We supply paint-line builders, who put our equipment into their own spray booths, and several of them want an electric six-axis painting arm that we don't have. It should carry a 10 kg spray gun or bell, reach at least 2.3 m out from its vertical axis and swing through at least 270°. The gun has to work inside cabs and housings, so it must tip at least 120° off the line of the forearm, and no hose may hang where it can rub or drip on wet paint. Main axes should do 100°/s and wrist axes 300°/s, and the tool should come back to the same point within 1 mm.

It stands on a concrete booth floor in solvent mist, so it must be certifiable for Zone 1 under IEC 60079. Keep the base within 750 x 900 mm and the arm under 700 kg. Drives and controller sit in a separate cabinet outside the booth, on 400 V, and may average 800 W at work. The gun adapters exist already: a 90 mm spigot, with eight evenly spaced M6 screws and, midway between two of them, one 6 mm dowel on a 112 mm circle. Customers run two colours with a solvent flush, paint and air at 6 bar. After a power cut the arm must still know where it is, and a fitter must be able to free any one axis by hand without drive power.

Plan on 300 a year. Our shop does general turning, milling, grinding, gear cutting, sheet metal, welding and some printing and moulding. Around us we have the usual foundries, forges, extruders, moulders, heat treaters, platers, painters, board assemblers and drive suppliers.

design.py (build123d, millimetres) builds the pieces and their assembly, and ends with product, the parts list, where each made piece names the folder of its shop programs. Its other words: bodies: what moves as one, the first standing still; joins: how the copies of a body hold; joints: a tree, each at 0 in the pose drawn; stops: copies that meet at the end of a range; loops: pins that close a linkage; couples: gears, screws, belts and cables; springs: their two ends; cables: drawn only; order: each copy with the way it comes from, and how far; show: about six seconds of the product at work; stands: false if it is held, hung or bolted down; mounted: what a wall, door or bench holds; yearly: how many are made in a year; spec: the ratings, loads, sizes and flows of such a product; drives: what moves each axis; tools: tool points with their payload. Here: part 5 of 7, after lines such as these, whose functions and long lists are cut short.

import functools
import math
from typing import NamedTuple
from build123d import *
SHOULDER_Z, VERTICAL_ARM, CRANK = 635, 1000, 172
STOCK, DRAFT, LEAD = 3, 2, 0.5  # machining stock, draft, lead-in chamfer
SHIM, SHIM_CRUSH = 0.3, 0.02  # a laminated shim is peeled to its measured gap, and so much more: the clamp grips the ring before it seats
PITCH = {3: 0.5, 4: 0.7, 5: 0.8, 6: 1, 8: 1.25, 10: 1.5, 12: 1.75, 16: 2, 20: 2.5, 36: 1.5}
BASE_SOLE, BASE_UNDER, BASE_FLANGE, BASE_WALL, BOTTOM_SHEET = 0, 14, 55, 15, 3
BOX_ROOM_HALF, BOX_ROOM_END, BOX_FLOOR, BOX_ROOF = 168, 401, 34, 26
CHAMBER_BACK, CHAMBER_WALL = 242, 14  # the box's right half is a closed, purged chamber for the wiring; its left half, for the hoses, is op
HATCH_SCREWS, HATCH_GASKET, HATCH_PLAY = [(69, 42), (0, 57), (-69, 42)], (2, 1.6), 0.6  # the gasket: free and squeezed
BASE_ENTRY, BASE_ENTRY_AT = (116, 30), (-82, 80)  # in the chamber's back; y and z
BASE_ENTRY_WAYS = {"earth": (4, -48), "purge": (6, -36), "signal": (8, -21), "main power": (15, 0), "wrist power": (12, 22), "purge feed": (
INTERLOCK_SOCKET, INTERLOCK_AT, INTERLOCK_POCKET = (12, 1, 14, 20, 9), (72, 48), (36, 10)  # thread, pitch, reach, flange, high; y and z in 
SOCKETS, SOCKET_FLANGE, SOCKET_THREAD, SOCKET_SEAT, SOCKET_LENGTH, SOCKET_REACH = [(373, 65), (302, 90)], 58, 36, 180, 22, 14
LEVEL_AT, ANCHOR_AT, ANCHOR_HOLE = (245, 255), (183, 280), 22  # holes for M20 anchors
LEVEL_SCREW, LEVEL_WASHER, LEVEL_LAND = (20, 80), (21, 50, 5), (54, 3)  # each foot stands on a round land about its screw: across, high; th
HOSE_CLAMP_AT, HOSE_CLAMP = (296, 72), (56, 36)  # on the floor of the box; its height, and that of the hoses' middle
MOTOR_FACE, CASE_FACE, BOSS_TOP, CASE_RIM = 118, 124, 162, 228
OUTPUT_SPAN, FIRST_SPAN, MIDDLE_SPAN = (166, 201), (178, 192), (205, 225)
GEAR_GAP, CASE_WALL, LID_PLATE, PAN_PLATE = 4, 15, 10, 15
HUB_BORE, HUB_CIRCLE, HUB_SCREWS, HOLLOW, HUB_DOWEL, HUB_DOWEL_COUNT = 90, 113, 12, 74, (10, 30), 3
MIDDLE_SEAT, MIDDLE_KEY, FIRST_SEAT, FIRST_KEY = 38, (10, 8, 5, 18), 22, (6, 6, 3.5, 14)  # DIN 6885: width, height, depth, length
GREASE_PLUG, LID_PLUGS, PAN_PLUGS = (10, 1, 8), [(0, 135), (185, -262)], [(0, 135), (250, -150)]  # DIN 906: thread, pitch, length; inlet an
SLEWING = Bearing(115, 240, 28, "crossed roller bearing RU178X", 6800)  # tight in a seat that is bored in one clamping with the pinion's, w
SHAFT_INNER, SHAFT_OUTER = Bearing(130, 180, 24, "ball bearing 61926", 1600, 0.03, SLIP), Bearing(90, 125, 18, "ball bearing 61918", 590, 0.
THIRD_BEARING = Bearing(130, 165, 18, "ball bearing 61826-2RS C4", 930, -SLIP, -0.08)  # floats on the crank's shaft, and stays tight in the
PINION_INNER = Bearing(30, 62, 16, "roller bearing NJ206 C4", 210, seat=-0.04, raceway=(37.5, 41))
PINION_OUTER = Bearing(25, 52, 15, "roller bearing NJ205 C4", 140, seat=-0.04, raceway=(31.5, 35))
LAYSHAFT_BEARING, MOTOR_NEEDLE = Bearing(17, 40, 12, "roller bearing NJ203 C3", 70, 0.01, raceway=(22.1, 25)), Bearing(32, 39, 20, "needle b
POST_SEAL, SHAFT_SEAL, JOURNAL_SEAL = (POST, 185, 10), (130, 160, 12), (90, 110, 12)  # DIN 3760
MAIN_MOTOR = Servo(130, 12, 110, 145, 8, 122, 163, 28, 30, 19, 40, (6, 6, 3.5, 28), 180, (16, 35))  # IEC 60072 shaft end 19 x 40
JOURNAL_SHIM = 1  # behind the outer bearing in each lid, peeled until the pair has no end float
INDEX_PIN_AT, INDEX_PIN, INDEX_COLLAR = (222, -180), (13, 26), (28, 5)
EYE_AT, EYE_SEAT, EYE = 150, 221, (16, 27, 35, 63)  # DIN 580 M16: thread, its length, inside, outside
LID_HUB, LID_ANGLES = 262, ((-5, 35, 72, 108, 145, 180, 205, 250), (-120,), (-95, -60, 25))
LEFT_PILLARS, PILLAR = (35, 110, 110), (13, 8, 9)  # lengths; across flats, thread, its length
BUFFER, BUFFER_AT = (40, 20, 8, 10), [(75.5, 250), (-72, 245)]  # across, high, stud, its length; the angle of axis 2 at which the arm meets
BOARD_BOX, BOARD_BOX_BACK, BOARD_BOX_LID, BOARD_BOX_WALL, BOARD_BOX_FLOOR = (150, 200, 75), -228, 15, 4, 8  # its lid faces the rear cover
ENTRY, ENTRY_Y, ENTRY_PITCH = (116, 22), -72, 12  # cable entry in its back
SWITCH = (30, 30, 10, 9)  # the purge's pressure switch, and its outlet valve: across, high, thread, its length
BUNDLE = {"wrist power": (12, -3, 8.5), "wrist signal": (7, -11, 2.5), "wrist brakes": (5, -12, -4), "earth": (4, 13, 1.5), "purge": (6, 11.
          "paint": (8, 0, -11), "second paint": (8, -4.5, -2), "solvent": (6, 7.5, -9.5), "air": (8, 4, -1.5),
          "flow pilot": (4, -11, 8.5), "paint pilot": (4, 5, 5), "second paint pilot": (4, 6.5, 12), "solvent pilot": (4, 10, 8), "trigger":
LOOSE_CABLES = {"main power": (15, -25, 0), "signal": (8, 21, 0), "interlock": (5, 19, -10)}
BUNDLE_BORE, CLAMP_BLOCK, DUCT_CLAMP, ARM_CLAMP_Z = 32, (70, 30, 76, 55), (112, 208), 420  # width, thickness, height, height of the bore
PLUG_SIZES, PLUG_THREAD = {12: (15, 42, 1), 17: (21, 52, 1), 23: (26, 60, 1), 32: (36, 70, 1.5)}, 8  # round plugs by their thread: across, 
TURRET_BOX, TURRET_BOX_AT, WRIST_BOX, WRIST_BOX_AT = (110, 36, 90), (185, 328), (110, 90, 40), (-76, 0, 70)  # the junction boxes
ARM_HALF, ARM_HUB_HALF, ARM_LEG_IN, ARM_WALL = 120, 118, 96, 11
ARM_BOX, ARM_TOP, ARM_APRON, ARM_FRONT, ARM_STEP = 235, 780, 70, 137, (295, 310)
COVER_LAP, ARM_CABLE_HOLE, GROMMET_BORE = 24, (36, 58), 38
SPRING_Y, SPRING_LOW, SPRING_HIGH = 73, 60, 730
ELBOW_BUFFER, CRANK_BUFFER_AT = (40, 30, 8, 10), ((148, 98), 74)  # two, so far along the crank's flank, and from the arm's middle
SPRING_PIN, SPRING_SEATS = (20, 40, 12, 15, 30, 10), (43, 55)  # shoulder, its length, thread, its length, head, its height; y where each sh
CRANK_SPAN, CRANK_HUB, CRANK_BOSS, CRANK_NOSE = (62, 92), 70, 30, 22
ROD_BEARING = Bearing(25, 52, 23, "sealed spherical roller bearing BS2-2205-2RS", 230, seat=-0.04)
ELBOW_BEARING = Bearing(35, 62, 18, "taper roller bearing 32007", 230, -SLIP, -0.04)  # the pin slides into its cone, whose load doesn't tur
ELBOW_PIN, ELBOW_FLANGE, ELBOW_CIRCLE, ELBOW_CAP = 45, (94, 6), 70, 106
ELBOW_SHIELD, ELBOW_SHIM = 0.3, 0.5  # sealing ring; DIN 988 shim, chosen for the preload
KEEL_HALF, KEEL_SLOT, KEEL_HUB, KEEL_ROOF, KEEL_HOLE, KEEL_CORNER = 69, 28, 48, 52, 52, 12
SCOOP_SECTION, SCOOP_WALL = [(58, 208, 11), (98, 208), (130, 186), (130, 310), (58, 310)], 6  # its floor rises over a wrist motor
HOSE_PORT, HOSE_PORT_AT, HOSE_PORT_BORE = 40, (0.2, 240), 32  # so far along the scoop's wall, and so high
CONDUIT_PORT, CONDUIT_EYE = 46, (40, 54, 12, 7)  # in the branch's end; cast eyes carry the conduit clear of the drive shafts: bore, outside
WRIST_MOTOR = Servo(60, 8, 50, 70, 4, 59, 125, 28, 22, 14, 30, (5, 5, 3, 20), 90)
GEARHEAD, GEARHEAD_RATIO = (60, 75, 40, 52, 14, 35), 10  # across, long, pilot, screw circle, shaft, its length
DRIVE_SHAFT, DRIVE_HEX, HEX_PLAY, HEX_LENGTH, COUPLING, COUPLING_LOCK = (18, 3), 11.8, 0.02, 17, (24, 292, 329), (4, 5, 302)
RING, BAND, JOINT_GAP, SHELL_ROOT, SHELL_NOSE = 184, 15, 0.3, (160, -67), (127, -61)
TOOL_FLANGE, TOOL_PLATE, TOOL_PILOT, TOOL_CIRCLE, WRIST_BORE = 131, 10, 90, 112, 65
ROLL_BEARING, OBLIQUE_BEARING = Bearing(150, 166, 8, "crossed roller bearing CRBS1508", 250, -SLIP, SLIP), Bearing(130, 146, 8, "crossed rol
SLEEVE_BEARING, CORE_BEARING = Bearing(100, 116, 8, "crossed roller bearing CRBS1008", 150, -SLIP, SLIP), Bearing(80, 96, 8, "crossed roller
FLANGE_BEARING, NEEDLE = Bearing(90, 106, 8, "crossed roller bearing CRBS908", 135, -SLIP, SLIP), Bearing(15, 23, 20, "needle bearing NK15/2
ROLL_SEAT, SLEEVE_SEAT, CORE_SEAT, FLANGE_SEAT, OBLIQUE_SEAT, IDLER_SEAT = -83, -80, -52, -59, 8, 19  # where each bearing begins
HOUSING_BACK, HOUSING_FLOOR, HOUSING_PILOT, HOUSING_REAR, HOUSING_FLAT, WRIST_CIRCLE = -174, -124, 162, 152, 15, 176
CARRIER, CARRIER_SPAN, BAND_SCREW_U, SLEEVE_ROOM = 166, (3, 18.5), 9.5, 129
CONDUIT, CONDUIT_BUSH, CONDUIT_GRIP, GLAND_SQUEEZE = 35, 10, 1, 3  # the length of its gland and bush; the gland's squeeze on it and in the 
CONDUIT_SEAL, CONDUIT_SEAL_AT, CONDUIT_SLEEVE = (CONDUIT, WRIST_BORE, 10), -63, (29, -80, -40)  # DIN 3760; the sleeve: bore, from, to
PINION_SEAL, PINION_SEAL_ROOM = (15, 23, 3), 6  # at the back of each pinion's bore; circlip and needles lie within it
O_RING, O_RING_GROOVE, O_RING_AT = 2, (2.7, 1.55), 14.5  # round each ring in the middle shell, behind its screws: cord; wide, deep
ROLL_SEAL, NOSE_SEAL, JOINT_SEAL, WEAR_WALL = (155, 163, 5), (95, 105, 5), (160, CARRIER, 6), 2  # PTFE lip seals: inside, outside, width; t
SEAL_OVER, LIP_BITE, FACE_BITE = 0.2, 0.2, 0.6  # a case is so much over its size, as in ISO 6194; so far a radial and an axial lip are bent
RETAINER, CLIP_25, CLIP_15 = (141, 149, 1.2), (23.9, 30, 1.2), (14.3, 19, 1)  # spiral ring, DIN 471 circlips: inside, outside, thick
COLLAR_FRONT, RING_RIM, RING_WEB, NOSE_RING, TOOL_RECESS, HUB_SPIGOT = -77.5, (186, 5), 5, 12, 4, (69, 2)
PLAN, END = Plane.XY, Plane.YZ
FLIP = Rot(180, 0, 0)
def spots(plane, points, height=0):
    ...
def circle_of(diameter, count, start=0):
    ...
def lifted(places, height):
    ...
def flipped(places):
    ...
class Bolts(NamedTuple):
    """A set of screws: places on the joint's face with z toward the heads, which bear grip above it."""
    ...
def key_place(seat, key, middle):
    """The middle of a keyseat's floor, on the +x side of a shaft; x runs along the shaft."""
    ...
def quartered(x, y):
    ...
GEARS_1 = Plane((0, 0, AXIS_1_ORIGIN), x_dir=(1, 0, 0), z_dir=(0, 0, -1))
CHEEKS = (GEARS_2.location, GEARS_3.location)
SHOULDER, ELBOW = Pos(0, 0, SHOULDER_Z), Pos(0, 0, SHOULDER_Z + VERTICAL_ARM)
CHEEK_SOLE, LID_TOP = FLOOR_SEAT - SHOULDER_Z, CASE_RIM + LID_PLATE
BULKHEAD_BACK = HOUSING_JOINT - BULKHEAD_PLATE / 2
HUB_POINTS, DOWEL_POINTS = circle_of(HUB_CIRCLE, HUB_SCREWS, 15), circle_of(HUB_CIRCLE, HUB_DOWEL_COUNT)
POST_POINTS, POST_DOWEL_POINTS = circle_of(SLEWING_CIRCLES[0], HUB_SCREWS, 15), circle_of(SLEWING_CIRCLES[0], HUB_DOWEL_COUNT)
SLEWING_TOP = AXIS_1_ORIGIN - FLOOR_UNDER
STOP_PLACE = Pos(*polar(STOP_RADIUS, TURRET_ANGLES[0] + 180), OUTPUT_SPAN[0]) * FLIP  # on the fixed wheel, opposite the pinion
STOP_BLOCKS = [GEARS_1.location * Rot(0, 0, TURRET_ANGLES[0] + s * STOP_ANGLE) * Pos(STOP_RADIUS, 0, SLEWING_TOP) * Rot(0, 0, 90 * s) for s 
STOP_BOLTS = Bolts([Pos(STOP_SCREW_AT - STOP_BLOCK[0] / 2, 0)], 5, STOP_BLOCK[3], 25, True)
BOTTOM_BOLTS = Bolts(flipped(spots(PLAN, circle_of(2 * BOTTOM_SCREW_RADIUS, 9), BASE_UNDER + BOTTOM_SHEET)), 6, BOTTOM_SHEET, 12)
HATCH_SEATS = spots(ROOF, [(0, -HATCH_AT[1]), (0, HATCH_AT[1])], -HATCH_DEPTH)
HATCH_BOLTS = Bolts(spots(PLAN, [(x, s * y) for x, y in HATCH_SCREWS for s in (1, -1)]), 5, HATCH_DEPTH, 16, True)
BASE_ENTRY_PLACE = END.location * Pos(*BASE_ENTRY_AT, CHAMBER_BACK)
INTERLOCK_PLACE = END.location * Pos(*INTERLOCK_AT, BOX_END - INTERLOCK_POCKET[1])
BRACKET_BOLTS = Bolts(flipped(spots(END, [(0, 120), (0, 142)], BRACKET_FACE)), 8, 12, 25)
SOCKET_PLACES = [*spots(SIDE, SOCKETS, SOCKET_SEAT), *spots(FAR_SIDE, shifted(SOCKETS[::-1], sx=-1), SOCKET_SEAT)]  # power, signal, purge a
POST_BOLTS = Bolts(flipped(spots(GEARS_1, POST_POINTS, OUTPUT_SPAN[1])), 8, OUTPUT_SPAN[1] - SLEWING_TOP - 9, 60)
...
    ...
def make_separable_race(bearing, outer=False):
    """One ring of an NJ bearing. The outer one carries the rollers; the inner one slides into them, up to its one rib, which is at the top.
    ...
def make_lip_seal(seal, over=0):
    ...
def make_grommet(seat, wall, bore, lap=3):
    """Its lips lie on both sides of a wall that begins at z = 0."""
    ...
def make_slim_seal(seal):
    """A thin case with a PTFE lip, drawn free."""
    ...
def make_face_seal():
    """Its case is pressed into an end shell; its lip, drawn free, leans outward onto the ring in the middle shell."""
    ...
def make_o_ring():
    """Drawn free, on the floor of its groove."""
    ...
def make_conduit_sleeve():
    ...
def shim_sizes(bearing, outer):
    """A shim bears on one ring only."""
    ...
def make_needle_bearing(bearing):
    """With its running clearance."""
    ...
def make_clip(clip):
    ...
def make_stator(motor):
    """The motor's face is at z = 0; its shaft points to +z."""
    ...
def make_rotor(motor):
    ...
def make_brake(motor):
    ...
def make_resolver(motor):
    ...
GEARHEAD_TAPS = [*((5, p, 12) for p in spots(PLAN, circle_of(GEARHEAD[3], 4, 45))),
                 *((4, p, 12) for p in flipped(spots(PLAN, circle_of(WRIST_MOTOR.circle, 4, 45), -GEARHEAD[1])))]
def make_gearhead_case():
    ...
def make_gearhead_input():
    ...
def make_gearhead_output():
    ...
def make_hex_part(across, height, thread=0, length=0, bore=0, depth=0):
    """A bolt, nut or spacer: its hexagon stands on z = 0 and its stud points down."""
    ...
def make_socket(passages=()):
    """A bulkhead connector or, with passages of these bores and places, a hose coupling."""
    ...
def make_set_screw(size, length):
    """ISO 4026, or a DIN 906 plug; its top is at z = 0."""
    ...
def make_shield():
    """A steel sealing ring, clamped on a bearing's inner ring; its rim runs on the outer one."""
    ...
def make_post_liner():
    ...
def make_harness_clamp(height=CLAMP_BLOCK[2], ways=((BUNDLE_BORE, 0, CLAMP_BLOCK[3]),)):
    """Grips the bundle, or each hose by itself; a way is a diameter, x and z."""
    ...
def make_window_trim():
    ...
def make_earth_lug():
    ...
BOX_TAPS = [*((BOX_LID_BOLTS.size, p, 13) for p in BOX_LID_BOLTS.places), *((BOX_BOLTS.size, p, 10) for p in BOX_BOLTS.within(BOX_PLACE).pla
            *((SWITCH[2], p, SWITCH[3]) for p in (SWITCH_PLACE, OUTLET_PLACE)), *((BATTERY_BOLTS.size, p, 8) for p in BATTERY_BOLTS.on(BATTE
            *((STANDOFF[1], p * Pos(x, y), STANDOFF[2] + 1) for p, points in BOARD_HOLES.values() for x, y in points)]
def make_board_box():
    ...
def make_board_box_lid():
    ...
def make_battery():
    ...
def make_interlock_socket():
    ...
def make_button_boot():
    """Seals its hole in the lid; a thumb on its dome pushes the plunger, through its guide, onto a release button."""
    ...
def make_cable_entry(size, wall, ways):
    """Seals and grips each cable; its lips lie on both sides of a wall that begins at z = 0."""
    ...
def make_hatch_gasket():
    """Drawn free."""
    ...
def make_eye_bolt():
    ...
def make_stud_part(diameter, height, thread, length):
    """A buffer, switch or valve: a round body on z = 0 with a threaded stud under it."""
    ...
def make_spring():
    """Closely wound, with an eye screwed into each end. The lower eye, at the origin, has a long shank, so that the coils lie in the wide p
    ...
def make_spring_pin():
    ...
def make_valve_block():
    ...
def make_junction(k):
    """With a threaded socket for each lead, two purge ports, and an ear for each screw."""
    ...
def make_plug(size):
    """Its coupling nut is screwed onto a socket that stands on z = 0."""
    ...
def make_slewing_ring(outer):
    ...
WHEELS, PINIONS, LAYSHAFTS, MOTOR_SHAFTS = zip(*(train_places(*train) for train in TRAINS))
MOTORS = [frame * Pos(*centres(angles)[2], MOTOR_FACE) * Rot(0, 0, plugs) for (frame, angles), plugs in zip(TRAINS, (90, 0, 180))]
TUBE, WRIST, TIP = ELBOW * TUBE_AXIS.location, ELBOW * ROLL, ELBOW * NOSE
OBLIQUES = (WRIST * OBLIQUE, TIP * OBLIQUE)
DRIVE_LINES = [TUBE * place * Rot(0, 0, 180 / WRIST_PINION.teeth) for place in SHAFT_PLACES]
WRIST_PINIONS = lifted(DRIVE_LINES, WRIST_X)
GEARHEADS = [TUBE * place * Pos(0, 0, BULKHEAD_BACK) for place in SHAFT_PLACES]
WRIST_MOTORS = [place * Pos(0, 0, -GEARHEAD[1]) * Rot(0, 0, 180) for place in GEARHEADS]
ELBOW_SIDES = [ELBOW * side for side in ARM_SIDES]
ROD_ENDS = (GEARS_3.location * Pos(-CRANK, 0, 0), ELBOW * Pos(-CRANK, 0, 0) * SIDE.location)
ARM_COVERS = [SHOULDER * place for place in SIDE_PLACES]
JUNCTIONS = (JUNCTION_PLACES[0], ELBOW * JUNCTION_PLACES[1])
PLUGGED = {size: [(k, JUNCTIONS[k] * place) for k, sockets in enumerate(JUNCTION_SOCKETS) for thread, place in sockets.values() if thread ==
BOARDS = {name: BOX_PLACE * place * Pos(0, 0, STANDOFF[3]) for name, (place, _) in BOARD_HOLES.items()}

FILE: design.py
BOARD_BOLTS = Bolts([BOARDS[name] * Pos(x, y) for name, (_, points) in BOARD_HOLES.items() for x, y in points], STANDOFF[1], BOARD_THICK, 6)
CLAMPS = (CLAMP_PLACES[0], SHOULDER * CLAMP_PLACES[1], CLAMP_PLACES[2])
EARTHS = [frame * place for frame, place in zip((Location(), Location(), SHOULDER, ELBOW), EARTH_PLACES)]
EARTHED = ("Base-1", "Turret floor-1", "Lower arm-1", "Rear housing-1")
PLUGS = [WHEELS[0] * p for p in spots(PLAN, PAN_PLUGS, CASE_RIM + PAN_PLATE)] + [cheek * p for cheek in CHEEKS for p in spots(PLAN, LID_PLUGS, LID_TOP)]
PLUGS.append(WRIST * WRIST_PLUG[0] * Pos(0, 0, -1))

COUPLING_LOCKS = [place * lock_place(GEARHEAD[4], COUPLING_LOCK) for place in DRIVE_LINES]
# The nine ways of the paint inlet: four hoses, and between them the five pilot tubes, each with a passage of its own
HOSE_INLETS = dict(zip(("paint", "solvent", "air", "second paint", "flow pilot", "paint pilot", "second paint pilot", "solvent pilot", "trigger"), (*circle_of(22, 4, -90), *circle_of(26, 4, 45), (0, 0))))
HOSE_BORES = {8: 4, 6: 4, 4: 2.5}  # of a hose's passage through a coupling
HOSE_CLAMP_WAYS = [*((BUNDLE[name][0], x, HOSE_CLAMP[1] + z) for name, (x, z) in HOSE_INLETS.items()), (LOOSE_CABLES["interlock"][0], 0, INTERLOCK_AT[1] - BOX_FLOOR)]
GUN_HOSES = {"paint": (8, -5, 0), "air": (8, 5, 0), "trigger": (4, 0, 6)}  # diameter and place, along the horizontal arm
LEVELS = spots(PLAN, quartered(*LEVEL_AT))
LEVEL_NUT = (30, 18)  # ISO 4032 M20: across flats, high
SPRING_PLACE = SHOULDER * Pos(0, SPRING_Y, SPRING_LOW)
PILLARS = [CHEEKS[0] * place for place in RIGHT_BOLTS.places]
CASES = ("Turret floor-1", "Cheek-1", "Cheek-2")
LIDS = ("Gear pan-1", "Gear lid-1", "Gear lid-2")
SHOULDER_SHAFTS = ("Arm shaft-1", "Crank shaft-1")


def each(name, count):
    return [f"{name}-{k + 1}" for k in range(count)]


def in_lids(shafts, bearing):
    """The places of the bearings at the shafts' outer ends, each with its rib toward the shaft's shoulder."""
    return flipped(lifted(shafts, CASE_RIM + 1 + bearing.width))


# Each bearing, and for each of its copies: the place, the piece in its bore, the piece round it.
BEARINGS = {
    "Slewing bearing": (SLEWING, lifted(WHEELS[:1], SLEWING_TOP), ["Wheel sleeve-1"], CASES[:1]),
    "Shaft bearing": (SHAFT_INNER, lifted(CHEEKS, BOSS_TOP - SHAFT_INNER.width), SHOULDER_SHAFTS, CASES[1:]),
    "Journal bearing": (SHAFT_OUTER, lifted(CHEEKS, CASE_RIM + 1), each("Outer journal", 2), LIDS[1:]),
    "Third bearing": (THIRD_BEARING, lifted(CHEEKS[1:], ARM_HUB_HALF - THIRD_BEARING.width), SHOULDER_SHAFTS[1:], ["Lower arm-1"]),
    "Pinion bearing": (PINION_INNER, lifted(PINIONS, BOSS_TOP - PINION_INNER.width), each("Output pinion", 3), CASES),
    "Pinion end bearing": (PINION_OUTER, in_lids(PINIONS, PINION_OUTER), each("Output pinion", 3), ["Pinion cup-1", *LIDS[1:]]),
    "Layshaft bearing": (LAYSHAFT_BEARING, lifted(LAYSHAFTS, BOSS_TOP - LAYSHAFT_BEARING.width) + in_lids(LAYSHAFTS, LAYSHAFT_BEARING), each("Layshaft", 3) * 2, CASES + LIDS),
    "Rod bearing": (ROD_BEARING, lifted(ROD_ENDS, -ROD_BEARING.width / 2), ["Crank pin-1", "Tail pin-1"], each("Rod eye", 2)),
    "Elbow bearing": (ELBOW_BEARING, lifted(ELBOW_SIDES, KEEL_HALF - 1 - ELBOW_BEARING.width), each("Elbow pin", 2), ["Rear housing-1"] * 2),
    "Roll bearing": (ROLL_BEARING, lifted([WRIST], ROLL_SEAT), ["First shell-1"], ["Wrist housing-1"]),
    "Sleeve bearing": (SLEEVE_BEARING, lifted([WRIST], SLEEVE_SEAT) + lifted(OBLIQUES, IDLER_SEAT), ["Bend sleeve-1", *each("Idler", 2)], ["Ring gear-1", *each("Mirror gear", 2)]),
    "Core bearing": (CORE_BEARING, lifted([WRIST], CORE_SEAT), ["Turn sleeve-1"], ["Bend sleeve-1"]),
    "Oblique bearing": (OBLIQUE_BEARING, lifted(OBLIQUES, OBLIQUE_SEAT), ["First shell-1", "Third shell-1"], ["Crown ring-1", "Carrier ring-1"]),
    "Flange bearing": (FLANGE_BEARING, lifted([TIP], FLANGE_SEAT), ["Flange gear-1"], ["Third shell-1"]),
}
BONDED = (*each("Sleeve bearing inner", 3), "Sleeve bearing outer-1", "Core bearing inner-1", "Core bearing outer-1", *each("Oblique bearing outer", 2))  # with retaining compound


def beside_ring(frames, seat, bearing, *sides):
    """The places of shims before (0) and behind (1) a bearing that begins at seat."""
    return [frame * Pos(0, 0, seat + bearing.width if side else seat - SHIM) for frame in frames for side in sides]


# Shims: the bearing, whether on its outer ring, the places, what each lies in, its thickness. A single one makes a clamp grip its ring. Leaves moved across a pair, or peeled
# off an idler's or the core's shim, set the depth of a bevel mesh: the first oblique pair the crown's, the second the mirror gears', the flange's pair its gear's.
SHIMS = {
    "Journal shim": (SHAFT_OUTER, True, beside_ring(CHEEKS, CASE_RIM + 1, SHAFT_OUTER, 1), LIDS[1:], JOURNAL_SHIM),
    "Roll outer shim": (ROLL_BEARING, True, beside_ring([WRIST], ROLL_SEAT, ROLL_BEARING, 0), ["Wrist housing-1"], SHIM),
    "Roll inner shim": (ROLL_BEARING, False, beside_ring([WRIST], ROLL_SEAT, ROLL_BEARING, 1), ["First shell-1"], SHIM),
    "Core shim": (CORE_BEARING, False, beside_ring([WRIST], CORE_SEAT, CORE_BEARING, 1), ["Turn sleeve-1"], SHIM),
    "Oblique shim": (OBLIQUE_BEARING, False, beside_ring(OBLIQUES, OBLIQUE_SEAT, OBLIQUE_BEARING, 0, 1), ["First shell-1"] * 2 + ["Third shell-1"] * 2, SHIM),
    "Idler outer shim": (SLEEVE_BEARING, True, beside_ring(OBLIQUES, IDLER_SEAT, SLEEVE_BEARING, 1), each("Mirror gear", 2), SHIM),
    "Idler inner shim": (SLEEVE_BEARING, False, beside_ring(OBLIQUES, IDLER_SEAT, SLEEVE_BEARING, 1), each("Idler", 2), SHIM),
    "Flange outer shim": (FLANGE_BEARING, True, beside_ring([TIP], FLANGE_SEAT, FLANGE_BEARING, 0, 1), ["Third shell-1"] * 2, SHIM),
    "Flange inner shim": (FLANGE_BEARING, False, beside_ring([TIP], FLANGE_SEAT, FLANGE_BEARING, 1), ["Flange gear-1"], SHIM),
}
# Each set of screws, and the pieces that they go into, in equal shares. Cap screws are class 12.9, countersunk ones 10.9.
# All but the earth screws are set with a medium threadlocker, which also seals the threads that go through a wall.
SCREWS = {
    "Bottom screw": (BOTTOM_BOLTS, ["Base-1"]),
    "Bracket screw": (BRACKET_BOLTS, ["Base-1"]),
    "Hatch screw": (HATCH_BOLTS.on(*HATCH_SEATS), ["Base-1"]),
    "Post screw": (POST_BOLTS, ["Base-1"]),
    "Slewing screw": (SLEWING_BOLTS, CASES[:1]),
    "Stop block screw": (STOP_BOLTS.on(*STOP_BLOCKS), CASES[:1]),
    "Pan screw": (PAN_BOLTS, CASES[:1]),
    "Motor screw": (MOTOR_1_BOLTS._replace(places=MOTOR_1_BOLTS.places + CHEEK_MOTOR_BOLTS.on(*CHEEKS).places), CASES),
    "Cheek screw": (CHEEK_BOLTS.on(*CHEEKS), CASES[1:]),
    "Lid screw": (LID_BOLTS.on(*CHEEKS), CASES[1:]),
    "Cover screw": (LEFT_BOLTS._replace(places=LEFT_BOLTS.on(CHEEKS[0]).places + RIGHT_BOLTS.on(CHEEKS[1]).places), LIDS[1:]),
    "End cover screw": (END_BOLTS[1]._replace(places=END_BOLTS[1].places + END_BOLTS[-1].places), CASES[:1] * 2),
    "Rear deck screw": (DECK_BOLTS[0], CASES[1:2]),
    "Rail screw": (DECK_BOLTS[2], CASES[1:2]),
    "Deck front screw": (DECK_FRONT_BOLTS, ["Well deck-1"]),
    "Middle deck screw": (DECK_BOLTS[1], CASES[1:2]),
    "Anchor screw": (ANCHOR_BOLTS, ["Well deck-1"]),
    "Board screw": (BOARD_BOLTS, ["Board box-1"]),
    "Board box screw": (BOX_BOLTS, ["Board box-1"]),
    "Box lid screw": (BOX_LID_BOLTS.on(BOX_PLACE), ["Board box-1"]),
    "Battery screw": (BATTERY_BOLTS.on(BOX_PLACE * BATTERY_PLACE), ["Board box-1"]),
    "Clamp screw": (CLAMP_BOLTS.on(*CLAMPS), (*EARTHED[1:3], EARTHED[0])),
    "Earth screw": (EARTH_BOLTS.on(*EARTHS), EARTHED),
    "Junction screw": (JUNCTION_BOLTS[0]._replace(places=[frame * p for frame, bolts in zip(JUNCTIONS, JUNCTION_BOLTS) for p in bolts.places]), ["Turret floor-1", "Rear housing-1"]),
    "Arm bolt": (ARM_BOLTS.on(CHEEKS[0]), ["Lower arm-1"]),
    "Crank bolt": (CRANK_BOLTS.on(CHEEKS[1]), ["Crank-1"]),
    "Side cover screw": (SIDE_BOLTS.on(*ARM_COVERS), ["Lower arm-1"]),
    "Front cover screw": (FRONT_BOLTS.on(SHOULDER), ["Lower arm-1"]),
    "Valve screw": (VALVE_BOLTS.on(SHOULDER), ["Lower arm-1"]),
    "Elbow screw": (ELBOW_BOLTS.on(*ELBOW_SIDES), ["Lower arm-1"] * 2),
    "Tail screw": (TAIL_BOLTS.on(ELBOW), ["Rear housing-1"]),
    "Hood screw": (HOOD_BOLTS.on(ELBOW), ["Rear housing-1"]),
    "Tube screw": (JOINT_BOLTS.on(ELBOW), ["Rear housing-1"]),
    "Bulkhead screw": (BULKHEAD_BOLTS.on(TUBE), ["Arm tube-1"]),
    "Gearhead screw": (GEARHEAD_BOLTS.on(TUBE), each("Gearhead case", 3)),
    "Wrist motor screw": (WRIST_MOTOR_BOLTS.on(*WRIST_MOTORS), each("Gearhead case", 3)),
    "Collar screw": (COLLAR_BOLTS.on(WRIST), ["Arm tube-1"]),
    "Bearing ring screw": (WRIST_BOLTS.on(WRIST), ["Wrist housing-1"]),
    "Ring gear screw": (RING_BOLTS.on(WRIST), ["First shell-1"]),
    "Turn wheel screw": (CORE_BOLTS.on(WRIST), ["Turn sleeve-1"]),
    "Mirror gear screw": (MIRROR_BOLTS.on(*OBLIQUES), ["First shell-1", "Third shell-1"]),
    "Band screw": (BAND_BOLTS.on(*OBLIQUES), ["Crown ring-1", "Carrier ring-1"]),
    "Nose screw": (NOSE_BOLTS.on(TIP), ["Third shell-1"]),
    "Flange screw": (TOOL_BOLTS.on(TIP), ["Flange gear-1"]),
}
HUB_DOWELS = [*spots(GEARS_1, POST_DOWEL_POINTS, OUTPUT_SPAN[1]),
              *(cheek * place for cheek, face in zip(CHEEKS, (ARM_HUB_HALF, CRANK_SPAN[1])) for t in (face, OUTPUT_SPAN[0]) for place in spots(PLAN, DOWEL_POINTS, t))]
# Dowels: size, places on the joints, how deep each is pressed, and into what.
DOWELS = {
    "Hub dowel": (HUB_DOWEL, HUB_DOWELS, HUB_DOWEL[1] / 2, [host for host in ("Base-1", *sorted(SHOULDER_SHAFTS * 2)) for _ in range(HUB_DOWEL_COUNT)]),
    "Cheek dowel": ((8, 20), [cheek * place for cheek in CHEEKS for place in CHEEK_PINS], 11, CASES[:1] * 4),
    "Case dowel": ((6, 16), [*PAN_DOWELS, *(cheek * place for cheek in CHEEKS for place in LID_DOWELS), ELBOW * JOINT_PIN[0]], 10, [*(case for case in CASES for _ in range(2)), "Rear housing-1"]),
    "Wrist dowel": ((4, 10), [WRIST * WRIST_PIN[0]], 5, ["Arm tube-1"]),
}


def at(places, part):
    return [place * part for place in places]


def races(name, outer=False):
    bearing, places, *_ = BEARINGS[name]
    return at(places, make_slewing_ring(outer) if bearing is SLEWING else make_separable_race(bearing, outer) if bearing.raceway else make_race(bearing, outer))


def shims(name):
    bearing, outer, places, _, thick = SHIMS[name]
    bore, outside = shim_sizes(bearing, outer)
    return at(places, rod(outside, 0, thick, bore))


def screws(name):
    bolts = SCREWS[name][0]
    return at(bolts.heads, make_screw(bolts.size, bolts.length, bolts.sunk))


def plugs(size):
    return at([place for _, place in PLUGGED[size]], make_plug(size))


def dowels(name):
    size, places, depth, _ = DOWELS[name]
    return at(lifted(places, -depth), make_dowel(*size))


if __name__ == "__main__":
    assembly = Compound(children=[
        Location() * make_base(),  # Base-1
        Location() * make_bottom_plate(),  # Bottom plate-1
        Location() * make_base_bracket(),  # Base bracket-1
        Location() * make_post_liner(),  # Post liner-1
        CLAMPS[2] * make_harness_clamp(HOSE_CLAMP[0], HOSE_CLAMP_WAYS),  # Hose clamp-1
        BASE_ENTRY_PLACE * make_cable_entry(BASE_ENTRY, CHAMBER_WALL, BASE_ENTRY_WAYS),  # Base cable entry-1
        *at(HATCH_SEATS, make_hatch_gasket()),  # Hatch gasket
        *at(lifted(HATCH_SEATS, HATCH_GASKET[1]), make_hatch_lid()),  # Hatch lid
        INTERLOCK_PLACE * make_interlock_socket(),  # Interlock socket-1
        *at(CLAMPS[:2], make_harness_clamp()),  # Harness clamp
        CHEEKS[0] * make_window_trim(),  # Window grommet-1
        *at(EARTHS, make_earth_lug()),  # Earth lug
        *at(PLUGS, make_set_screw(*GREASE_PLUG[::2])),  # Grease plug
        *at(lifted(LEVELS, BASE_SOLE + LEVEL_SCREW[1]), make_hex_part(LEVEL_NUT[0], 12.5, *LEVEL_SCREW)),  # Levelling screw
        *at(lifted(LEVELS, BASE_FLANGE), rod(LEVEL_WASHER[1], 0, LEVEL_WASHER[2], LEVEL_WASHER[0])),  # Levelling washer
        *at(lifted(LEVELS, BASE_FLANGE + LEVEL_WASHER[2]), make_hex_part(*LEVEL_NUT, bore=LEVEL_SCREW[0], depth=LEVEL_NUT[1])),  # Levelling nut
        SOCKET_PLACES[0] * make_socket(),  # Power socket-1
        SOCKET_PLACES[1] * make_socket(),  # Signal socket-1
        SOCKET_PLACES[2] * make_socket([(HOSE_BORES[BUNDLE["purge"][0]], (0, 0))]),  # Purge air inlet-1
        SOCKET_PLACES[3] * make_socket([(HOSE_BORES[BUNDLE[name][0]], place) for name, place in HOSE_INLETS.items()]),  # Paint inlet-1
        Location() * make_turret_floor(),  # Turret floor-1
        WHEELS[0] * make_gear_pan(),  # Gear pan-1
        PINIONS[0] * make_pinion_cup(),  # Pinion cup-1
        WHEELS[0] * Pos(*INDEX_PIN_AT, CASE_RIM + PAN_PLATE) * make_index_pin(),  # Index pin-1
        WHEELS[0] * Pos(0, 0, CASE_RIM + POST_SEAL[2]) * FLIP * make_lip_seal(POST_SEAL),  # Post seal-1
        *at(CHEEKS, make_cheek()),  # Cheek
        *at(CHEEKS, make_gear_lid()),  # Gear lid
        *at(lifted(CHEEKS, CASE_FACE), make_lip_seal(SHAFT_SEAL)),  # Shaft seal
        *at(flipped(lifted(CHEEKS, LID_HUB - 2)), make_lip_seal(JOURNAL_SEAL)),  # Journal seal
        *at([cheek * EYE_PLACE for cheek in CHEEKS], make_eye_bolt()),  # Lifting eye
        WHEELS[0] * make_fixed_wheel(),  # Fixed wheel-1
        WHEELS[0] * make_wheel_sleeve(),  # Wheel sleeve-1
        WHEELS[0] * STOP_PLACE * make_stop_pin(),  # Stop pin-1
        *at(STOP_BLOCKS, make_stop_block()),  # Stop block
        *at(WHEELS[1:], make_output_wheel()),  # Output wheel
        *at(PINIONS, make_output_pinion()),  # Output pinion
        *at(PINIONS, make_middle_wheel()),  # Middle wheel
        *at([place * key_place(MIDDLE_SEAT, MIDDLE_KEY, sum(MIDDLE_SPAN) / 2) for place in PINIONS], make_key(MIDDLE_KEY)),  # Middle key
        *at(LAYSHAFTS, make_layshaft()),  # Layshaft
        *at(LAYSHAFTS, make_first_wheel()),  # First wheel
        *at([place * key_place(FIRST_SEAT, FIRST_KEY, sum(FIRST_SPAN) / 2 - LEAD) for place in LAYSHAFTS], make_key(FIRST_KEY)),  # First key
        *at(MOTOR_SHAFTS, make_motor_pinion()),  # Motor pinion
        *at(lifted(MOTOR_SHAFTS, BOSS_TOP - MOTOR_NEEDLE.width), make_needle_bearing(MOTOR_NEEDLE)),  # Motor pinion bearing
        *at(MOTORS, make_stator(MAIN_MOTOR)),  # Main stator
        *at(lifted(MOTOR_SHAFTS, MOTOR_FACE), make_rotor(MAIN_MOTOR)),  # Main rotor
        *at(MOTORS, make_brake(MAIN_MOTOR)),  # Main brake
        *at(MOTORS, make_resolver(MAIN_MOTOR)),  # Main resolver
        CHEEKS[0] * make_arm_shaft(),  # Arm shaft-1
        CHEEKS[1] * make_crank_shaft(),  # Crank shaft-1
        *at(CHEEKS, make_outer_journal()),  # Outer journal
        CHEEKS[0] * make_left_cover(),  # Left cover-1
        CHEEKS[1] * make_right_cover(),  # Right cover-1
        PILLARS[0] * make_hex_part(PILLAR[0], LEFT_PILLARS[0], *PILLAR[1:], PILLAR[1], 14),  # Short pillar-1
        *at(PILLARS[1:], make_hex_part(PILLAR[0], LEFT_PILLARS[1], *PILLAR[1:], PILLAR[1], 14)),  # Long pillar
        Location() * make_front_cover(),  # Front cover-1
        Location() * make_rear_cover(),  # Rear cover-1
        Location() * make_well_deck(),  # Well deck-1
        Location() * make_deck_front(),  # Deck front-1
        *at(BUFFER_PLACES, make_stud_part(*BUFFER)),  # Buffer
        Location() * make_spring_anchor(),  # Spring anchor-1
        *at(lifted(BOARD_BOLTS.places, -STANDOFF[3]), make_hex_part(STANDOFF[0], STANDOFF[3], *STANDOFF[1:3], STANDOFF[1], 7)),  # Standoff
        BOARDS["measure"] * make_measurement_board(),  # Measurement board-1
        BOARDS["brake"] * make_brake_board(),  # Brake board-1
        JUNCTIONS[0] * make_junction(0),  # Turret junction box-1
        JUNCTIONS[1] * make_junction(1),  # Wrist junction box-1
        *plugs(12),  # M12 plug
        *plugs(17),  # M17 plug
        *plugs(23),  # M23 plug
        *plugs(32),  # M32 plug
        BOX_PLACE * make_board_box(),  # Board box-1
        BOX_PLACE * make_board_box_lid(),  # Board box lid-1
        *at([BOX_PLACE * place for place in BUTTON_PLACES], make_button_boot()),  # Button boot
        BOX_PLACE * ENTRY_PLACE * make_cable_entry(ENTRY, BOARD_BOX_FLOOR, ENTRY_WAYS),  # Cable entry-1
        BOX_PLACE * BATTERY_PLACE * make_battery(),  # Backup battery-1
        BOX_PLACE * SWITCH_PLACE * make_stud_part(*SWITCH),  # Pressure switch-1
        BOX_PLACE * OUTLET_PLACE * make_stud_part(*SWITCH),  # Purge outlet valve-1

        SHOULDER * make_lower_arm(),  # Lower arm-1
        *at(ARM_COVERS, make_arm_side_cover()),  # Arm side cover
        SHOULDER * END.offset(ARM_FRONT).location * make_arm_front_cover(),  # Arm front cover-1
        SHOULDER * Pos(ARM_CABLE_HOLE[0], 0, ARM_TOP - ARM_WALL) * make_grommet(ARM_CABLE_HOLE[1], ARM_WALL, GROMMET_BORE),  # Arm grommet-1
        SHOULDER * VALVE_PLACE * make_valve_block(),  # Paint regulator-1
        *at([SHOULDER * place for place in ELBOW_BUFFER_PLACES], make_stud_part(*ELBOW_BUFFER)),  # Elbow buffer
        SPRING_PLACE * make_spring(),  # Balance spring-1
        *at([SHOULDER * place for place in SPRING_PLACES], make_spring_pin()),  # Spring pin
        CHEEKS[1] * make_crank(),  # Crank-1
        ROD_ENDS[0] * make_crank_pin(),  # Crank pin-1
        ROD_ENDS[1] * make_tail_pin(),  # Tail pin-1
        *at(lifted(ROD_ENDS, -ROD_BEARING.width / 2 - CLIP_25[2]), make_clip(CLIP_25)),  # Rod circlip
        *at([ROD_ENDS[0] * Rot(0, 0, 90), ROD_ENDS[1] * Rot(0, 0, -90)], make_rod_eye()),  # Rod eye
        SHOULDER * Pos(-CRANK, 0, (VERTICAL_ARM - ROD_LENGTH) / 2) * make_rod_tube(),  # Rod tube-1
        *at(ELBOW_SIDES, make_elbow_pin()),  # Elbow pin
        *at(ELBOW_SIDES, make_elbow_cap()),  # Elbow cap
        *at(lifted(ELBOW_SIDES, KEEL_HALF - 1), make_shield()),  # Elbow shield
        *at(lifted(ELBOW_SIDES, KEEL_HALF - 1 + ELBOW_SHIELD), rod(ELBOW_PIN - 0.2, 0, ELBOW_SHIM, ELBOW_BEARING.bore + 0.1)),  # Elbow shim
        ELBOW * make_rear_housing(),  # Rear housing-1
        ELBOW * make_hood(),  # Hood-1
        ELBOW * HOSE_PORTS[0] * make_grommet(HOSE_PORT, SCOOP_WALL, HOSE_PORT_BORE),  # Hose grommet-1
        ELBOW * HOSE_PORTS[1] * make_grommet(CONDUIT_PORT, SCOOP_WALL, CONDUIT - CONDUIT_GRIP, 2),  # Conduit grommet-1
        ELBOW * rod(KEEL_HOLE + 0.4, KEEL_ROOF, KEEL_ROOF + 16, BUNDLE_BORE),  # Keel clamp-1
        WRIST * Pos(0, 0, HOUSING_FLOOR - CONDUIT_BUSH - 1) * rod(WRIST_BORE + GLAND_SQUEEZE, 0, CONDUIT_BUSH, CONDUIT - CONDUIT_GRIP),  # Conduit gland-1
        TIP * Pos(0, 0, FLANGE_SEAT) * rod(WRIST_BORE + 0.1, 0, CONDUIT_BUSH, CONDUIT + 0.1),  # Conduit bush-1
        TIP * Pos(0, 0, CONDUIT_SEAL_AT - CONDUIT_SEAL[2]) * make_lip_seal(CONDUIT_SEAL, SEAL_OVER),  # Conduit seal-1
        TIP * make_conduit_sleeve(),  # Conduit sleeve-1
        ELBOW * make_arm_tube(),  # Arm tube-1
        TUBE * make_bulkhead(),  # Bulkhead-1
        *at(WRIST_MOTORS, make_stator(WRIST_MOTOR)),  # Wrist stator
        *at(WRIST_MOTORS, make_rotor(WRIST_MOTOR)),  # Wrist rotor
        *at(WRIST_MOTORS, make_brake(WRIST_MOTOR)),  # Wrist brake
        *at(WRIST_MOTORS, make_resolver(WRIST_MOTOR)),  # Wrist resolver
        *at(GEARHEADS, make_gearhead_case()),  # Gearhead case
        *at(lifted(WRIST_MOTORS, GEARHEAD[1]), make_gearhead_input()),  # Gearhead input
        *at(lifted(DRIVE_LINES, BULKHEAD_BACK), make_gearhead_output()),  # Gearhead output
        *at(DRIVE_LINES, make_coupling()),  # Coupling
        *at(COUPLING_LOCKS, make_set_screw(*COUPLING_LOCK[:2])),  # Coupling set screw
        *at(DRIVE_LINES, make_drive_shaft()),  # Drive shaft
        WRIST * make_wrist_housing(),  # Wrist housing-1
        *at(lifted(WRIST_PINIONS, HOUSING_FLOOR - NEEDLE.width) + lifted(WRIST_PINIONS, HOUSING_BACK + PINION_SEAL_ROOM), make_needle_bearing(NEEDLE)),  # Needle bearing
        WRIST_PINIONS[0] * make_roll_pinion(),  # Roll pinion-1
        WRIST_PINIONS[1] * make_bend_pinion(),  # Bend pinion-1
        WRIST_PINIONS[2] * make_turn_pinion(),  # Turn pinion-1
        *at(lifted(WRIST_PINIONS, HOUSING_BACK + PINION_SEAL_ROOM - 0.1 - CLIP_15[2]), make_clip(CLIP_15)),  # Pinion circlip
        *at(lifted(WRIST_PINIONS, HOUSING_BACK), make_slim_seal(PINION_SEAL)),  # Pinion seal
        WRIST * make_bearing_ring(),  # Bearing ring-1
        WRIST * Pos(0, 0, SHELL_ROOT[1] - JOINT_GAP - ROLL_SEAL[2]) * make_slim_seal(ROLL_SEAL),  # Roll seal-1
        WRIST * make_roll_track(),  # Roll track-1
        WRIST * make_ring_gear(),  # Ring gear-1
        WRIST * make_first_shell(),  # First shell-1
        WRIST * make_middle_shell(),  # Middle shell-1
        TIP * make_third_shell(),  # Third shell-1
        WRIST * make_bend_sleeve(),  # Bend sleeve-1
        WRIST * make_turn_sleeve(),  # Turn sleeve-1
        WRIST * make_turn_wheel(),  # Turn wheel-1
        OBLIQUES[0] * make_crown_ring(),  # Crown ring-1
        OBLIQUES[1] * make_carrier_ring(),  # Carrier ring-1
        *at(lifted(OBLIQUES, OBLIQUE_SEAT + OBLIQUE_BEARING.width), make_clip(RETAINER)),  # Retaining ring
        *at(lifted(OBLIQUES, O_RING_AT), make_o_ring()),  # Carrier O-ring
        *at(lifted(OBLIQUES, CARRIER_SPAN[0] - JOINT_SEAL[2]), make_face_seal()),  # Oblique seal
        *at(OBLIQUES, make_mirror_gear()),  # Mirror gear
        *at(OBLIQUES, make_idler()),  # Idler
        TIP * make_flange_gear(),  # Flange gear-1
        TIP * make_nose_ring(),  # Nose ring-1
        TIP * Pos(0, 0, SHELL_NOSE[1] - NOSE_RING + NOSE_SEAL[2]) * FLIP * make_slim_seal(NOSE_SEAL),  # Nose seal-1
        TIP * make_nose_track(),  # Nose track-1
        TIP * make_tool_flange(),  # Tool flange-1
        *races("Slewing bearing"),  # Slewing bearing inner
        *races("Slewing bearing", outer=True),  # Slewing bearing outer
        *races("Shaft bearing"),  # Shaft bearing inner
        *races("Shaft bearing", outer=True),  # Shaft bearing outer
        *races("Journal bearing"),  # Journal bearing inner
        *races("Journal bearing", outer=True),  # Journal bearing outer
        *races("Third bearing"),  # Third bearing inner
        *races("Third bearing", outer=True),  # Third bearing outer
        *races("Pinion bearing"),  # Pinion bearing inner
        *races("Pinion bearing", outer=True),  # Pinion bearing outer
        *races("Pinion end bearing"),  # Pinion end bearing inner
        *races("Pinion end bearing", outer=True),  # Pinion end bearing outer
        *races("Layshaft bearing"),  # Layshaft bearing inner
        *races("Layshaft bearing", outer=True),  # Layshaft bearing outer
        *races("Rod bearing"),  # Rod bearing inner
        *races("Rod bearing", outer=True),  # Rod bearing outer
        *races("Elbow bearing"),  # Elbow bearing inner
        *races("Elbow bearing", outer=True),  # Elbow bearing outer
        *races("Roll bearing"),  # Roll bearing inner
        *races("Roll bearing", outer=True),  # Roll bearing outer
        *races("Sleeve bearing"),  # Sleeve bearing inner
        *races("Sleeve bearing", outer=True),  # Sleeve bearing outer
        *races("Core bearing"),  # Core bearing inner
        *races("Core bearing", outer=True),  # Core bearing outer
        *races("Oblique bearing"),  # Oblique bearing inner
        *races("Oblique bearing", outer=True),  # Oblique bearing outer
        *races("Flange bearing"),  # Flange bearing inner
        *races("Flange bearing", outer=True),  # Flange bearing outer
        *shims("Journal shim"),  # Journal shim
        *shims("Roll outer shim"),  # Roll outer shim
        *shims("Roll inner shim"),  # Roll inner shim
        *shims("Core shim"),  # Core shim
        *shims("Oblique shim"),  # Oblique shim
        *shims("Idler outer shim"),  # Idler outer shim
        *shims("Idler inner shim"),  # Idler inner shim
        *shims("Flange outer shim"),  # Flange outer shim
        *shims("Flange inner shim"),  # Flange inner shim
        *dowels("Hub dowel"),  # Hub dowel
        *dowels("Cheek dowel"),  # Cheek dowel
        *dowels("Case dowel"),  # Case dowel
        *dowels("Wrist dowel"),  # Wrist dowel
        *screws("Bottom screw"),  # Bottom screw
        *screws("Bracket screw"),  # Bracket screw
        *screws("Hatch screw"),  # Hatch screw
        *screws("Post screw"),  # Post screw
        *screws("Slewing screw"),  # Slewing screw
        *screws("Stop block screw"),  # Stop block screw
        *screws("Pan screw"),  # Pan screw
        *screws("Motor screw"),  # Motor screw
        *screws("Cheek screw"),  # Cheek screw
        *screws("Lid screw"),  # Lid screw
        *screws("Cover screw"),  # Cover screw
        *screws("End cover screw"),  # End cover screw
        *screws("Rear deck screw"),  # Rear deck screw
        *screws("Rail screw"),  # Rail screw
        *screws("Deck front screw"),  # Deck front screw
        *screws("Middle deck screw"),  # Middle deck screw
        *screws("Anchor screw"),  # Anchor screw
        *screws("Board screw"),  # Board screw
        *screws("Junction screw"),  # Junction screw
        *screws("Arm bolt"),  # Arm bolt
        *screws("Crank bolt"),  # Crank bolt
        *screws("Side cover screw"),  # Side cover screw
        *screws("Front cover screw"),  # Front cover screw
        *screws("Valve screw"),  # Valve screw
        *screws("Elbow screw"),  # Elbow screw
        *screws("Tail screw"),  # Tail screw
        *screws("Hood screw"),  # Hood screw
        *screws("Board box screw"),  # Board box screw
        *screws("Box lid screw"),  # Box lid screw
        *screws("Battery screw"),  # Battery screw
        *screws("Clamp screw"),  # Clamp screw
        *screws("Earth screw"),  # Earth screw
        *screws("Tube screw"),  # Tube screw
        *screws("Bulkhead screw"),  # Bulkhead screw
        *screws("Gearhead screw"),  # Gearhead screw
        *screws("Wrist motor screw"),  # Wrist motor screw
        *screws("Collar screw"),  # Collar screw
        *screws("Bearing ring screw"),  # Bearing ring screw
        *screws("Ring gear screw"),  # Ring gear screw
        *screws("Turn wheel screw"),  # Turn wheel screw
        *screws("Mirror gear screw"),  # Mirror gear screw
        *screws("Band screw"),  # Band screw
        *screws("Nose screw"),  # Nose screw
        *screws("Flange screw"),  # Flange screw
    ])


# ---- Product ----
ORANGE, BLACK, GREY, DARK = "#f0782a paint", "#262626 paint", "#8c8f93 paint", "#4b4c50 paint"
IRON, DUCTILE, CAST_ALUMINIUM, GEAR_STEEL = "cast iron", "ductile iron", "aluminium A356", "case-hardening steel 16MnCr5"
STEEL_DENSITY = 0.0078  # grams a cubic millimetre
MADE = [
    (IRON, BLACK, "Base, Cheek, Gear lid"),
    (IRON, ORANGE, "Gear pan"),
    (DUCTILE, BLACK, "Turret floor, Crank, Spring anchor"),
    (DUCTILE, GREY, "Well deck, Deck front"),
    ("cast steel", BLACK, "Rod eye"),
    (CAST_ALUMINIUM, ORANGE, "Left cover, Right cover, Front cover, Rear cover, Rear housing, Hood, Arm tube"),
    (CAST_ALUMINIUM, BLACK, "Lower arm"),
    (CAST_ALUMINIUM, DARK, "First shell, Middle shell, Third shell"),
    ("aluminium 5052-H32", BLACK, "Arm side cover, Arm front cover"),
    ("aluminium 6061-T6", BLACK, "Elbow cap"),
    ("aluminium 6061-T6", ORANGE, "Wrist housing, Bulkhead"),
    ("aluminium 6061-T6", DARK, "Nose ring"),
    ("mild steel S235", BLACK, "Bottom plate, Base bracket, Rod tube, Hatch lid"),
    ("steel C45", "zinc steel", "Pinion cup, Index pin"),
    ("steel C45", "blackened steel", "Bearing ring"),
    ("steel C45", "steel", "Drive shaft, Coupling, Wheel sleeve"),
    ("alloy steel 42CrMo4", "steel", "Arm shaft, Crank shaft, Outer journal, Crank pin, Tail pin, Elbow pin, Stop pin"),
    ("aluminium 1050-H14", "aluminium", "Stop block"),
    (GEAR_STEEL, "steel", "Output wheel, Middle wheel, First wheel, Output pinion, Layshaft, Motor pinion, Roll pinion, Bend pinion, Turn pinion, Ring gear, "
                          "Bend sleeve, Turn sleeve, Turn wheel, Crown ring, Carrier ring, Mirror gear, Idler, Flange gear, Fixed wheel, Roll track, Nose track"),
    ("stainless steel 303", "#5a5b5e paint", "Tool flange"),
    ("FR4", "green plastic", "Measurement board, Brake board"),
]


def thread(size, start, end, male=True, pitch=None):
    """A thread along z, or from one point to another."""
    start, end = ([0, 0, v] if isinstance(v, (int, float)) else list(v) for v in (start, end))
    return {"male": male, "d": size, "pitch": pitch or PITCH[size], "from": start, "to": end}


def bought(name, grams, finish="steel", material="steel", threads=(), **more):
    return {"bought": name, "grams": grams, "finish": finish, "material": material, **({"threads": list(threads)} if threads else {}), **more}


def shim_grams(bearing, outer, thick):
    bore, outside = shim_sizes(bearing, outer)
    return round(STEEL_DENSITY * math.pi * (outside**2 - bore**2) / 4 * thick, 1)


def motor_pieces(prefix, name, grams):
    return {f"{prefix} {part}": bought(name, g, finish) for part, g, finish in zip(("stator", "rotor", "brake", "resolver"), grams, ("black paint", "steel", "dark grey paint", "black paint"))}


def tapped(holes):
    return [thread(size, place.position, (place * Pos(0, 0, -depth)).position, False) for size, place, depth in holes]


def spacer_threads(size, length, height, depth):
    return [thread(size, 0, -length), thread(size, height, height - depth, False)]


pieces = {name: {"folder": name.lower().replace(" ", "_"), "material": material, "finish": finish} for material, finish, names in MADE for name in names.split(", ")}
pieces["Base"]["threads"] = [thread(LEVEL_SCREW[0], (x, y, BASE_SOLE), (x, y, BASE_FLANGE), False) for x, y in quartered(*LEVEL_AT)]
pieces["Index pin"]["threads"] = [thread(8, -2.5, -12)]
pieces["Gear pan"]["threads"] = [thread(8, (*INDEX_PIN_AT, CASE_RIM + PAN_PLATE), (*INDEX_PIN_AT, CASE_RIM), False)]
BOX_NAME = "die-cast enclosure 200 x 150 x 75 with gasket, IP67, Ex p"
JUNCTION_NAMES = ("Turret junction box", "Wrist junction box")
GEARHEAD_NAME, SOCKET_THREADS = "planetary gearbox 60 mm, 10:1, 38 Nm, 5 arc minutes of play", [thread(SOCKET_THREAD, 0, -SOCKET_REACH)]
pieces |= {
    **motor_pieces("Main", "AC servo motor 130 frame, 1.5 kW, 7.2 Nm, 21.5 Nm peak, IP67, Ex p with two purge ports, with Ex e sockets, shaft seal, 24 V brake, resolver and thermal protector", (5300, 1900, 1400, 400)),
    **motor_pieces("Wrist", "AC servo motor 60 frame, 400 W, 1.27 Nm, 3.8 Nm peak, IP67, Ex p with two purge ports, with two fixed leads in Ex e glands, shaft seal, 24 V brake, resolver and thermal protector", (950, 330, 350, 120)),
    "Gearhead case": bought(GEARHEAD_NAME, 620, "aluminium", threads=tapped(GEARHEAD_TAPS)),
    "Gearhead input": bought(GEARHEAD_NAME, 110),
    "Gearhead output": bought(GEARHEAD_NAME, 270),
    **{f"{name} {ring}": bought(bearing.kind, round(bearing.grams * share)) for name, (bearing, *_) in BEARINGS.items()
       for ring, share in zip(("inner", "outer"), (0.25, 0.75) if bearing.raceway else (0.45, 0.55))},
    **{name: bought(needle.kind, needle.grams) for name, needle in (("Needle bearing", NEEDLE), ("Motor pinion bearing", MOTOR_NEEDLE))},
    **{name: {"bought": f"{'ISO10642' if b.sunk else 'ISO4762'} M{b.size}x{b.length}", "finish": "blackened steel"} for name, (b, _) in SCREWS.items()},
    **{name: {"bought": "ISO2338 {}x{}".format(*DOWELS[name][0])} for name in ("Cheek dowel", "Case dowel", "Wrist dowel")},
    "Hub dowel": bought("hardened dowel pin {} x {}, ISO 8734".format(*HUB_DOWEL), 18),
    **{name: bought(f"parallel key DIN 6885 A {key[0]}x{key[1]}x{key[3]}", grams) for name, key, grams in (("Middle key", MIDDLE_KEY, 10), ("First key", FIRST_KEY, 3))},
    **{name: bought("radial shaft seal DIN 3760 {}x{}x{}".format(*seal), grams, "black rubber", "rubber NBR")
       for name, seal, grams in (("Post seal", POST_SEAL, 95), ("Shaft seal", SHAFT_SEAL, 95), ("Journal seal", JOURNAL_SEAL, 45))},
    **{name: bought("PTFE rotary {} seal {}x{}x{}".format(kind, *seal), grams, "black plastic", "PTFE", flexible=True)
       for name, kind, seal, grams in (("Roll seal", "lip", ROLL_SEAL, 14), ("Oblique seal", "face", JOINT_SEAL, 22), ("Nose seal", "lip", NOSE_SEAL, 10))},
    "Rod circlip": bought("circlip DIN 471 25x1.2", 2, "blackened steel", "spring steel", flexible=True),
    "Pinion circlip": bought("circlip DIN 471 15x1", 1, "blackened steel", "spring steel", flexible=True),
    "Retaining ring": bought("spiral retaining ring, a clip for a 146 bore", 17, "steel", "spring steel", flexible=True),
    "Levelling screw": {"bought": "ISO4017 M{}x{}".format(*LEVEL_SCREW), "finish": "blackened steel"},
    "Levelling washer": bought("washer DIN 6340 M20", 63, "blackened steel"),
    "Levelling nut": {"bought": f"ISO4032 M{LEVEL_SCREW[0]}", "finish": "blackened steel"},
    "Power socket": bought("keyed bulkhead connector M36, Ex e, IP67, 32 poles, 600 V 16 A", 190, BLACK, "aluminium", SOCKET_THREADS),
    "Signal socket": bought("keyed bulkhead connector M36, Ex e, IP67, 19 poles, 24 V 5 A", 170, BLACK, "aluminium", SOCKET_THREADS),
    "Interlock socket": bought("keyed bulkhead connector M12x1 for Ex i circuits, IP67, 4 poles, 30 V", 18, BLACK, "brass", [thread(INTERLOCK_SOCKET[0], 0, -INTERLOCK_SOCKET[2], pitch=INTERLOCK_SOCKET[1])]),
    "Purge air inlet": bought("bulkhead air coupling M36 with flow limiter, 10 l/min", 210, BLACK, "aluminium", SOCKET_THREADS),
    "Paint inlet": bought("nine-way bulkhead hose coupling M36: two paints, solvent, air and five pilot tubes", 260, BLACK, "stainless steel 316", SOCKET_THREADS),
    "Lifting eye": bought("eye bolt DIN 580 M16", 300, "zinc steel", threads=[thread(EYE[0], 0, -EYE[1])]),
    **{name: bought(f"hexagon spacer M8 male-female x {length}", length + 3, "zinc steel", threads=spacer_threads(*PILLAR[1:], length, 14))
       for name, length in zip(("Short pillar", "Long pillar"), LEFT_PILLARS)},
    "Standoff": bought("hexagon spacer M3 male-female x 12", 3, "brass", "brass", spacer_threads(*STANDOFF[1:], 7)),
    **{name: bought("solid polyurethane buffer {}x{}, 95 Shore A, with M{} stud".format(*size), grams, "black rubber", "TPU", [thread(size[2], 0, -size[3])])
       for name, size, grams in (("Buffer", BUFFER, 43), ("Elbow buffer", ELBOW_BUFFER, 55))},
    **{name: bought(f"junction box {size[0]} x {size[1]} x {size[2]}, IP67, Ex p with two purge ports, {len(sockets)} keyed Ex e sockets, 600 V 16 A", grams, GREY, "aluminium",
                    [thread(d, place.position, (place * Pos(0, 0, PLUG_THREAD)).position, pitch=PLUG_SIZES[d][2]) for d, place in sockets.values()])
       for name, size, sockets, grams in zip(JUNCTION_NAMES, (TURRET_BOX, WRIST_BOX), JUNCTION_SOCKETS, (620, 640))},
    **{f"M{d} plug": bought(f"keyed round plug M{d}, Ex e, IP67", grams, "nickel", "brass", [thread(d, 1, PLUG_THREAD, False, pitch)])
       for (d, (_, _, pitch)), grams in zip(PLUG_SIZES.items(), (22, 55, 110, 210))},
    "Board box": bought(BOX_NAME, 1150, GREY, "aluminium", tapped(BOX_TAPS)),
    "Board box lid": bought(BOX_NAME, 420, GREY, "aluminium"),
    "Button boot": bought("sealing boot IP67 for a 9 hole, with a guided plunger 50 long", 3, "black rubber", "silicone"),
    "Cable entry": bought("split cable entry grommet, 9 ways, IP67", 28, "black rubber", "rubber NBR"),
    "Base cable entry": bought("split cable entry grommet with strain relief, 6 ways, IP67", 95, "black rubber", "rubber FKM"),
    "Hatch gasket": bought("flat gasket 156 x 132 x 2", 34, "black rubber", "rubber FKM"),
    "Backup battery": bought("potted battery unit 7.2 V 2.6 Ah, Ex ib IIB: two primary lithium cells with protection by fuse and 22 ohm resistor, lead with keyed plug", 70, "blue plastic", "PA6"),
    "Harness clamp": bought("cable clamp block in a left and a right half, with a rubber insert for a 32 bundle", 150, "black plastic", "PP"),
    "Keel clamp": bought("split rubber cable clamp for a 52 bore", 30, "black rubber", "rubber NBR"),
    "Window grommet": bought("rubber edge grommet for a 12 wall", 20, "black rubber", "rubber NBR"),
    "Hose grommet": bought("rubber grommet for a 40 hole", 10, "black rubber", "rubber FKM"),
    "Conduit grommet": bought("rubber grommet for a 46 hole", 14, "black rubber", "rubber FKM"),
    "Conduit gland": bought("rubber sealing gland 68 x 34 x 10", 50, "black rubber", "rubber FKM"),
    "Conduit bush": bought("guide bush 65 x 35 x 10", 50, "white plastic", "PTFE"),
    "Conduit seal": bought("radial shaft seal DIN 3760 AS {}x{}x{}".format(*CONDUIT_SEAL), 28, "black rubber", "rubber FKM"),
    "Conduit sleeve": bought("hardened and ground end sleeve 35 x 40, sold swaged on its conduit", 92, "stainless steel", "stainless steel 420"),
    "Pinion seal": bought("sealing ring for needle bearings G{}x{}x{}".format(*PINION_SEAL), 2, "black rubber", "rubber NBR"),
    "Carrier O-ring": bought("O-ring 162 x 2", 3, "black rubber", "rubber FKM"),
    **{name: bought("laminated shim {:g} x {:g} x {:g}".format(*shim_sizes(bearing, outer), thick), shim_grams(bearing, outer, thick), "stainless steel", "stainless steel 304")
       for name, (bearing, outer, _, _, thick) in SHIMS.items()},
    "Earth lug": bought("earth ring terminal DIN 46234, M6, 6 mm2, toothed", 3, "tin", "copper"),
    "Grease plug": bought("taper screw plug DIN 906 M10x1", 4, "zinc steel", threads=[thread(GREASE_PLUG[0], 0, -GREASE_PLUG[2], pitch=GREASE_PLUG[1])]),
    "Coupling set screw": {"bought": "ISO4026 M{}x{}".format(*COUPLING_LOCK)},
    "Elbow shield": bought("Nilos ring 32007 XAV", 5, "zinc steel"),
    "Elbow shim": bought("shim ring DIN 988 35x45x0.5", 2),
    "Hose clamp": bought("clamp block in a left and a right half, with a rubber insert for nine hoses and a cable", 110, "black plastic", "PP"),
    "Post liner": bought("polyurethane cable protection bush for a 74 bore", 75, "black rubber", "TPU"),
    "Arm grommet": bought("rubber grommet for a 58 hole", 35, "black rubber", "rubber NBR"),
    "Pressure switch": bought("differential pressure switch 50 Pa, Ex i, M10", 90, "black plastic", "PA6", [thread(SWITCH[2], 0, -SWITCH[3])]),
    "Purge outlet valve": bought("purge outlet valve 500 Pa with flow switch 8 l/min, Ex i, M10", 110, "black plastic", "PA6", [thread(SWITCH[2], 0, -SWITCH[3])]),
    "Paint regulator": bought("air-piloted paint regulator with valves for two colours and solvent, 10 bar, nine inlets and three outlets", 2300, "stainless steel", "stainless steel 316"),
    "Balance spring": bought("tension spring 66 x 12 wire, 31 coils, 28 active, with screwed-in bushed eyes and a turnbuckle, 48 N/mm, initial tension 1700 N, free length 644", 5900,
                             "blackened steel", "spring steel"),
    "Spring pin": bought("low-head shoulder screw 20 x 40, short thread M12 x 15, class 12.9", 163, "blackened steel", threads=[thread(SPRING_PIN[2], 0, -SPRING_PIN[3])]),
}


def nth(k, names):
    return [f"{name}-{k}" for name in names.split(", ")]


def every(count, names):
    return [copy for name in names.split(", ") for copy in each(name, count)]


WRIST_AXES, WRIST_PINION_COPIES = (4, 5, 6), nth(1, "Roll pinion, Bend pinion, Turn pinion")
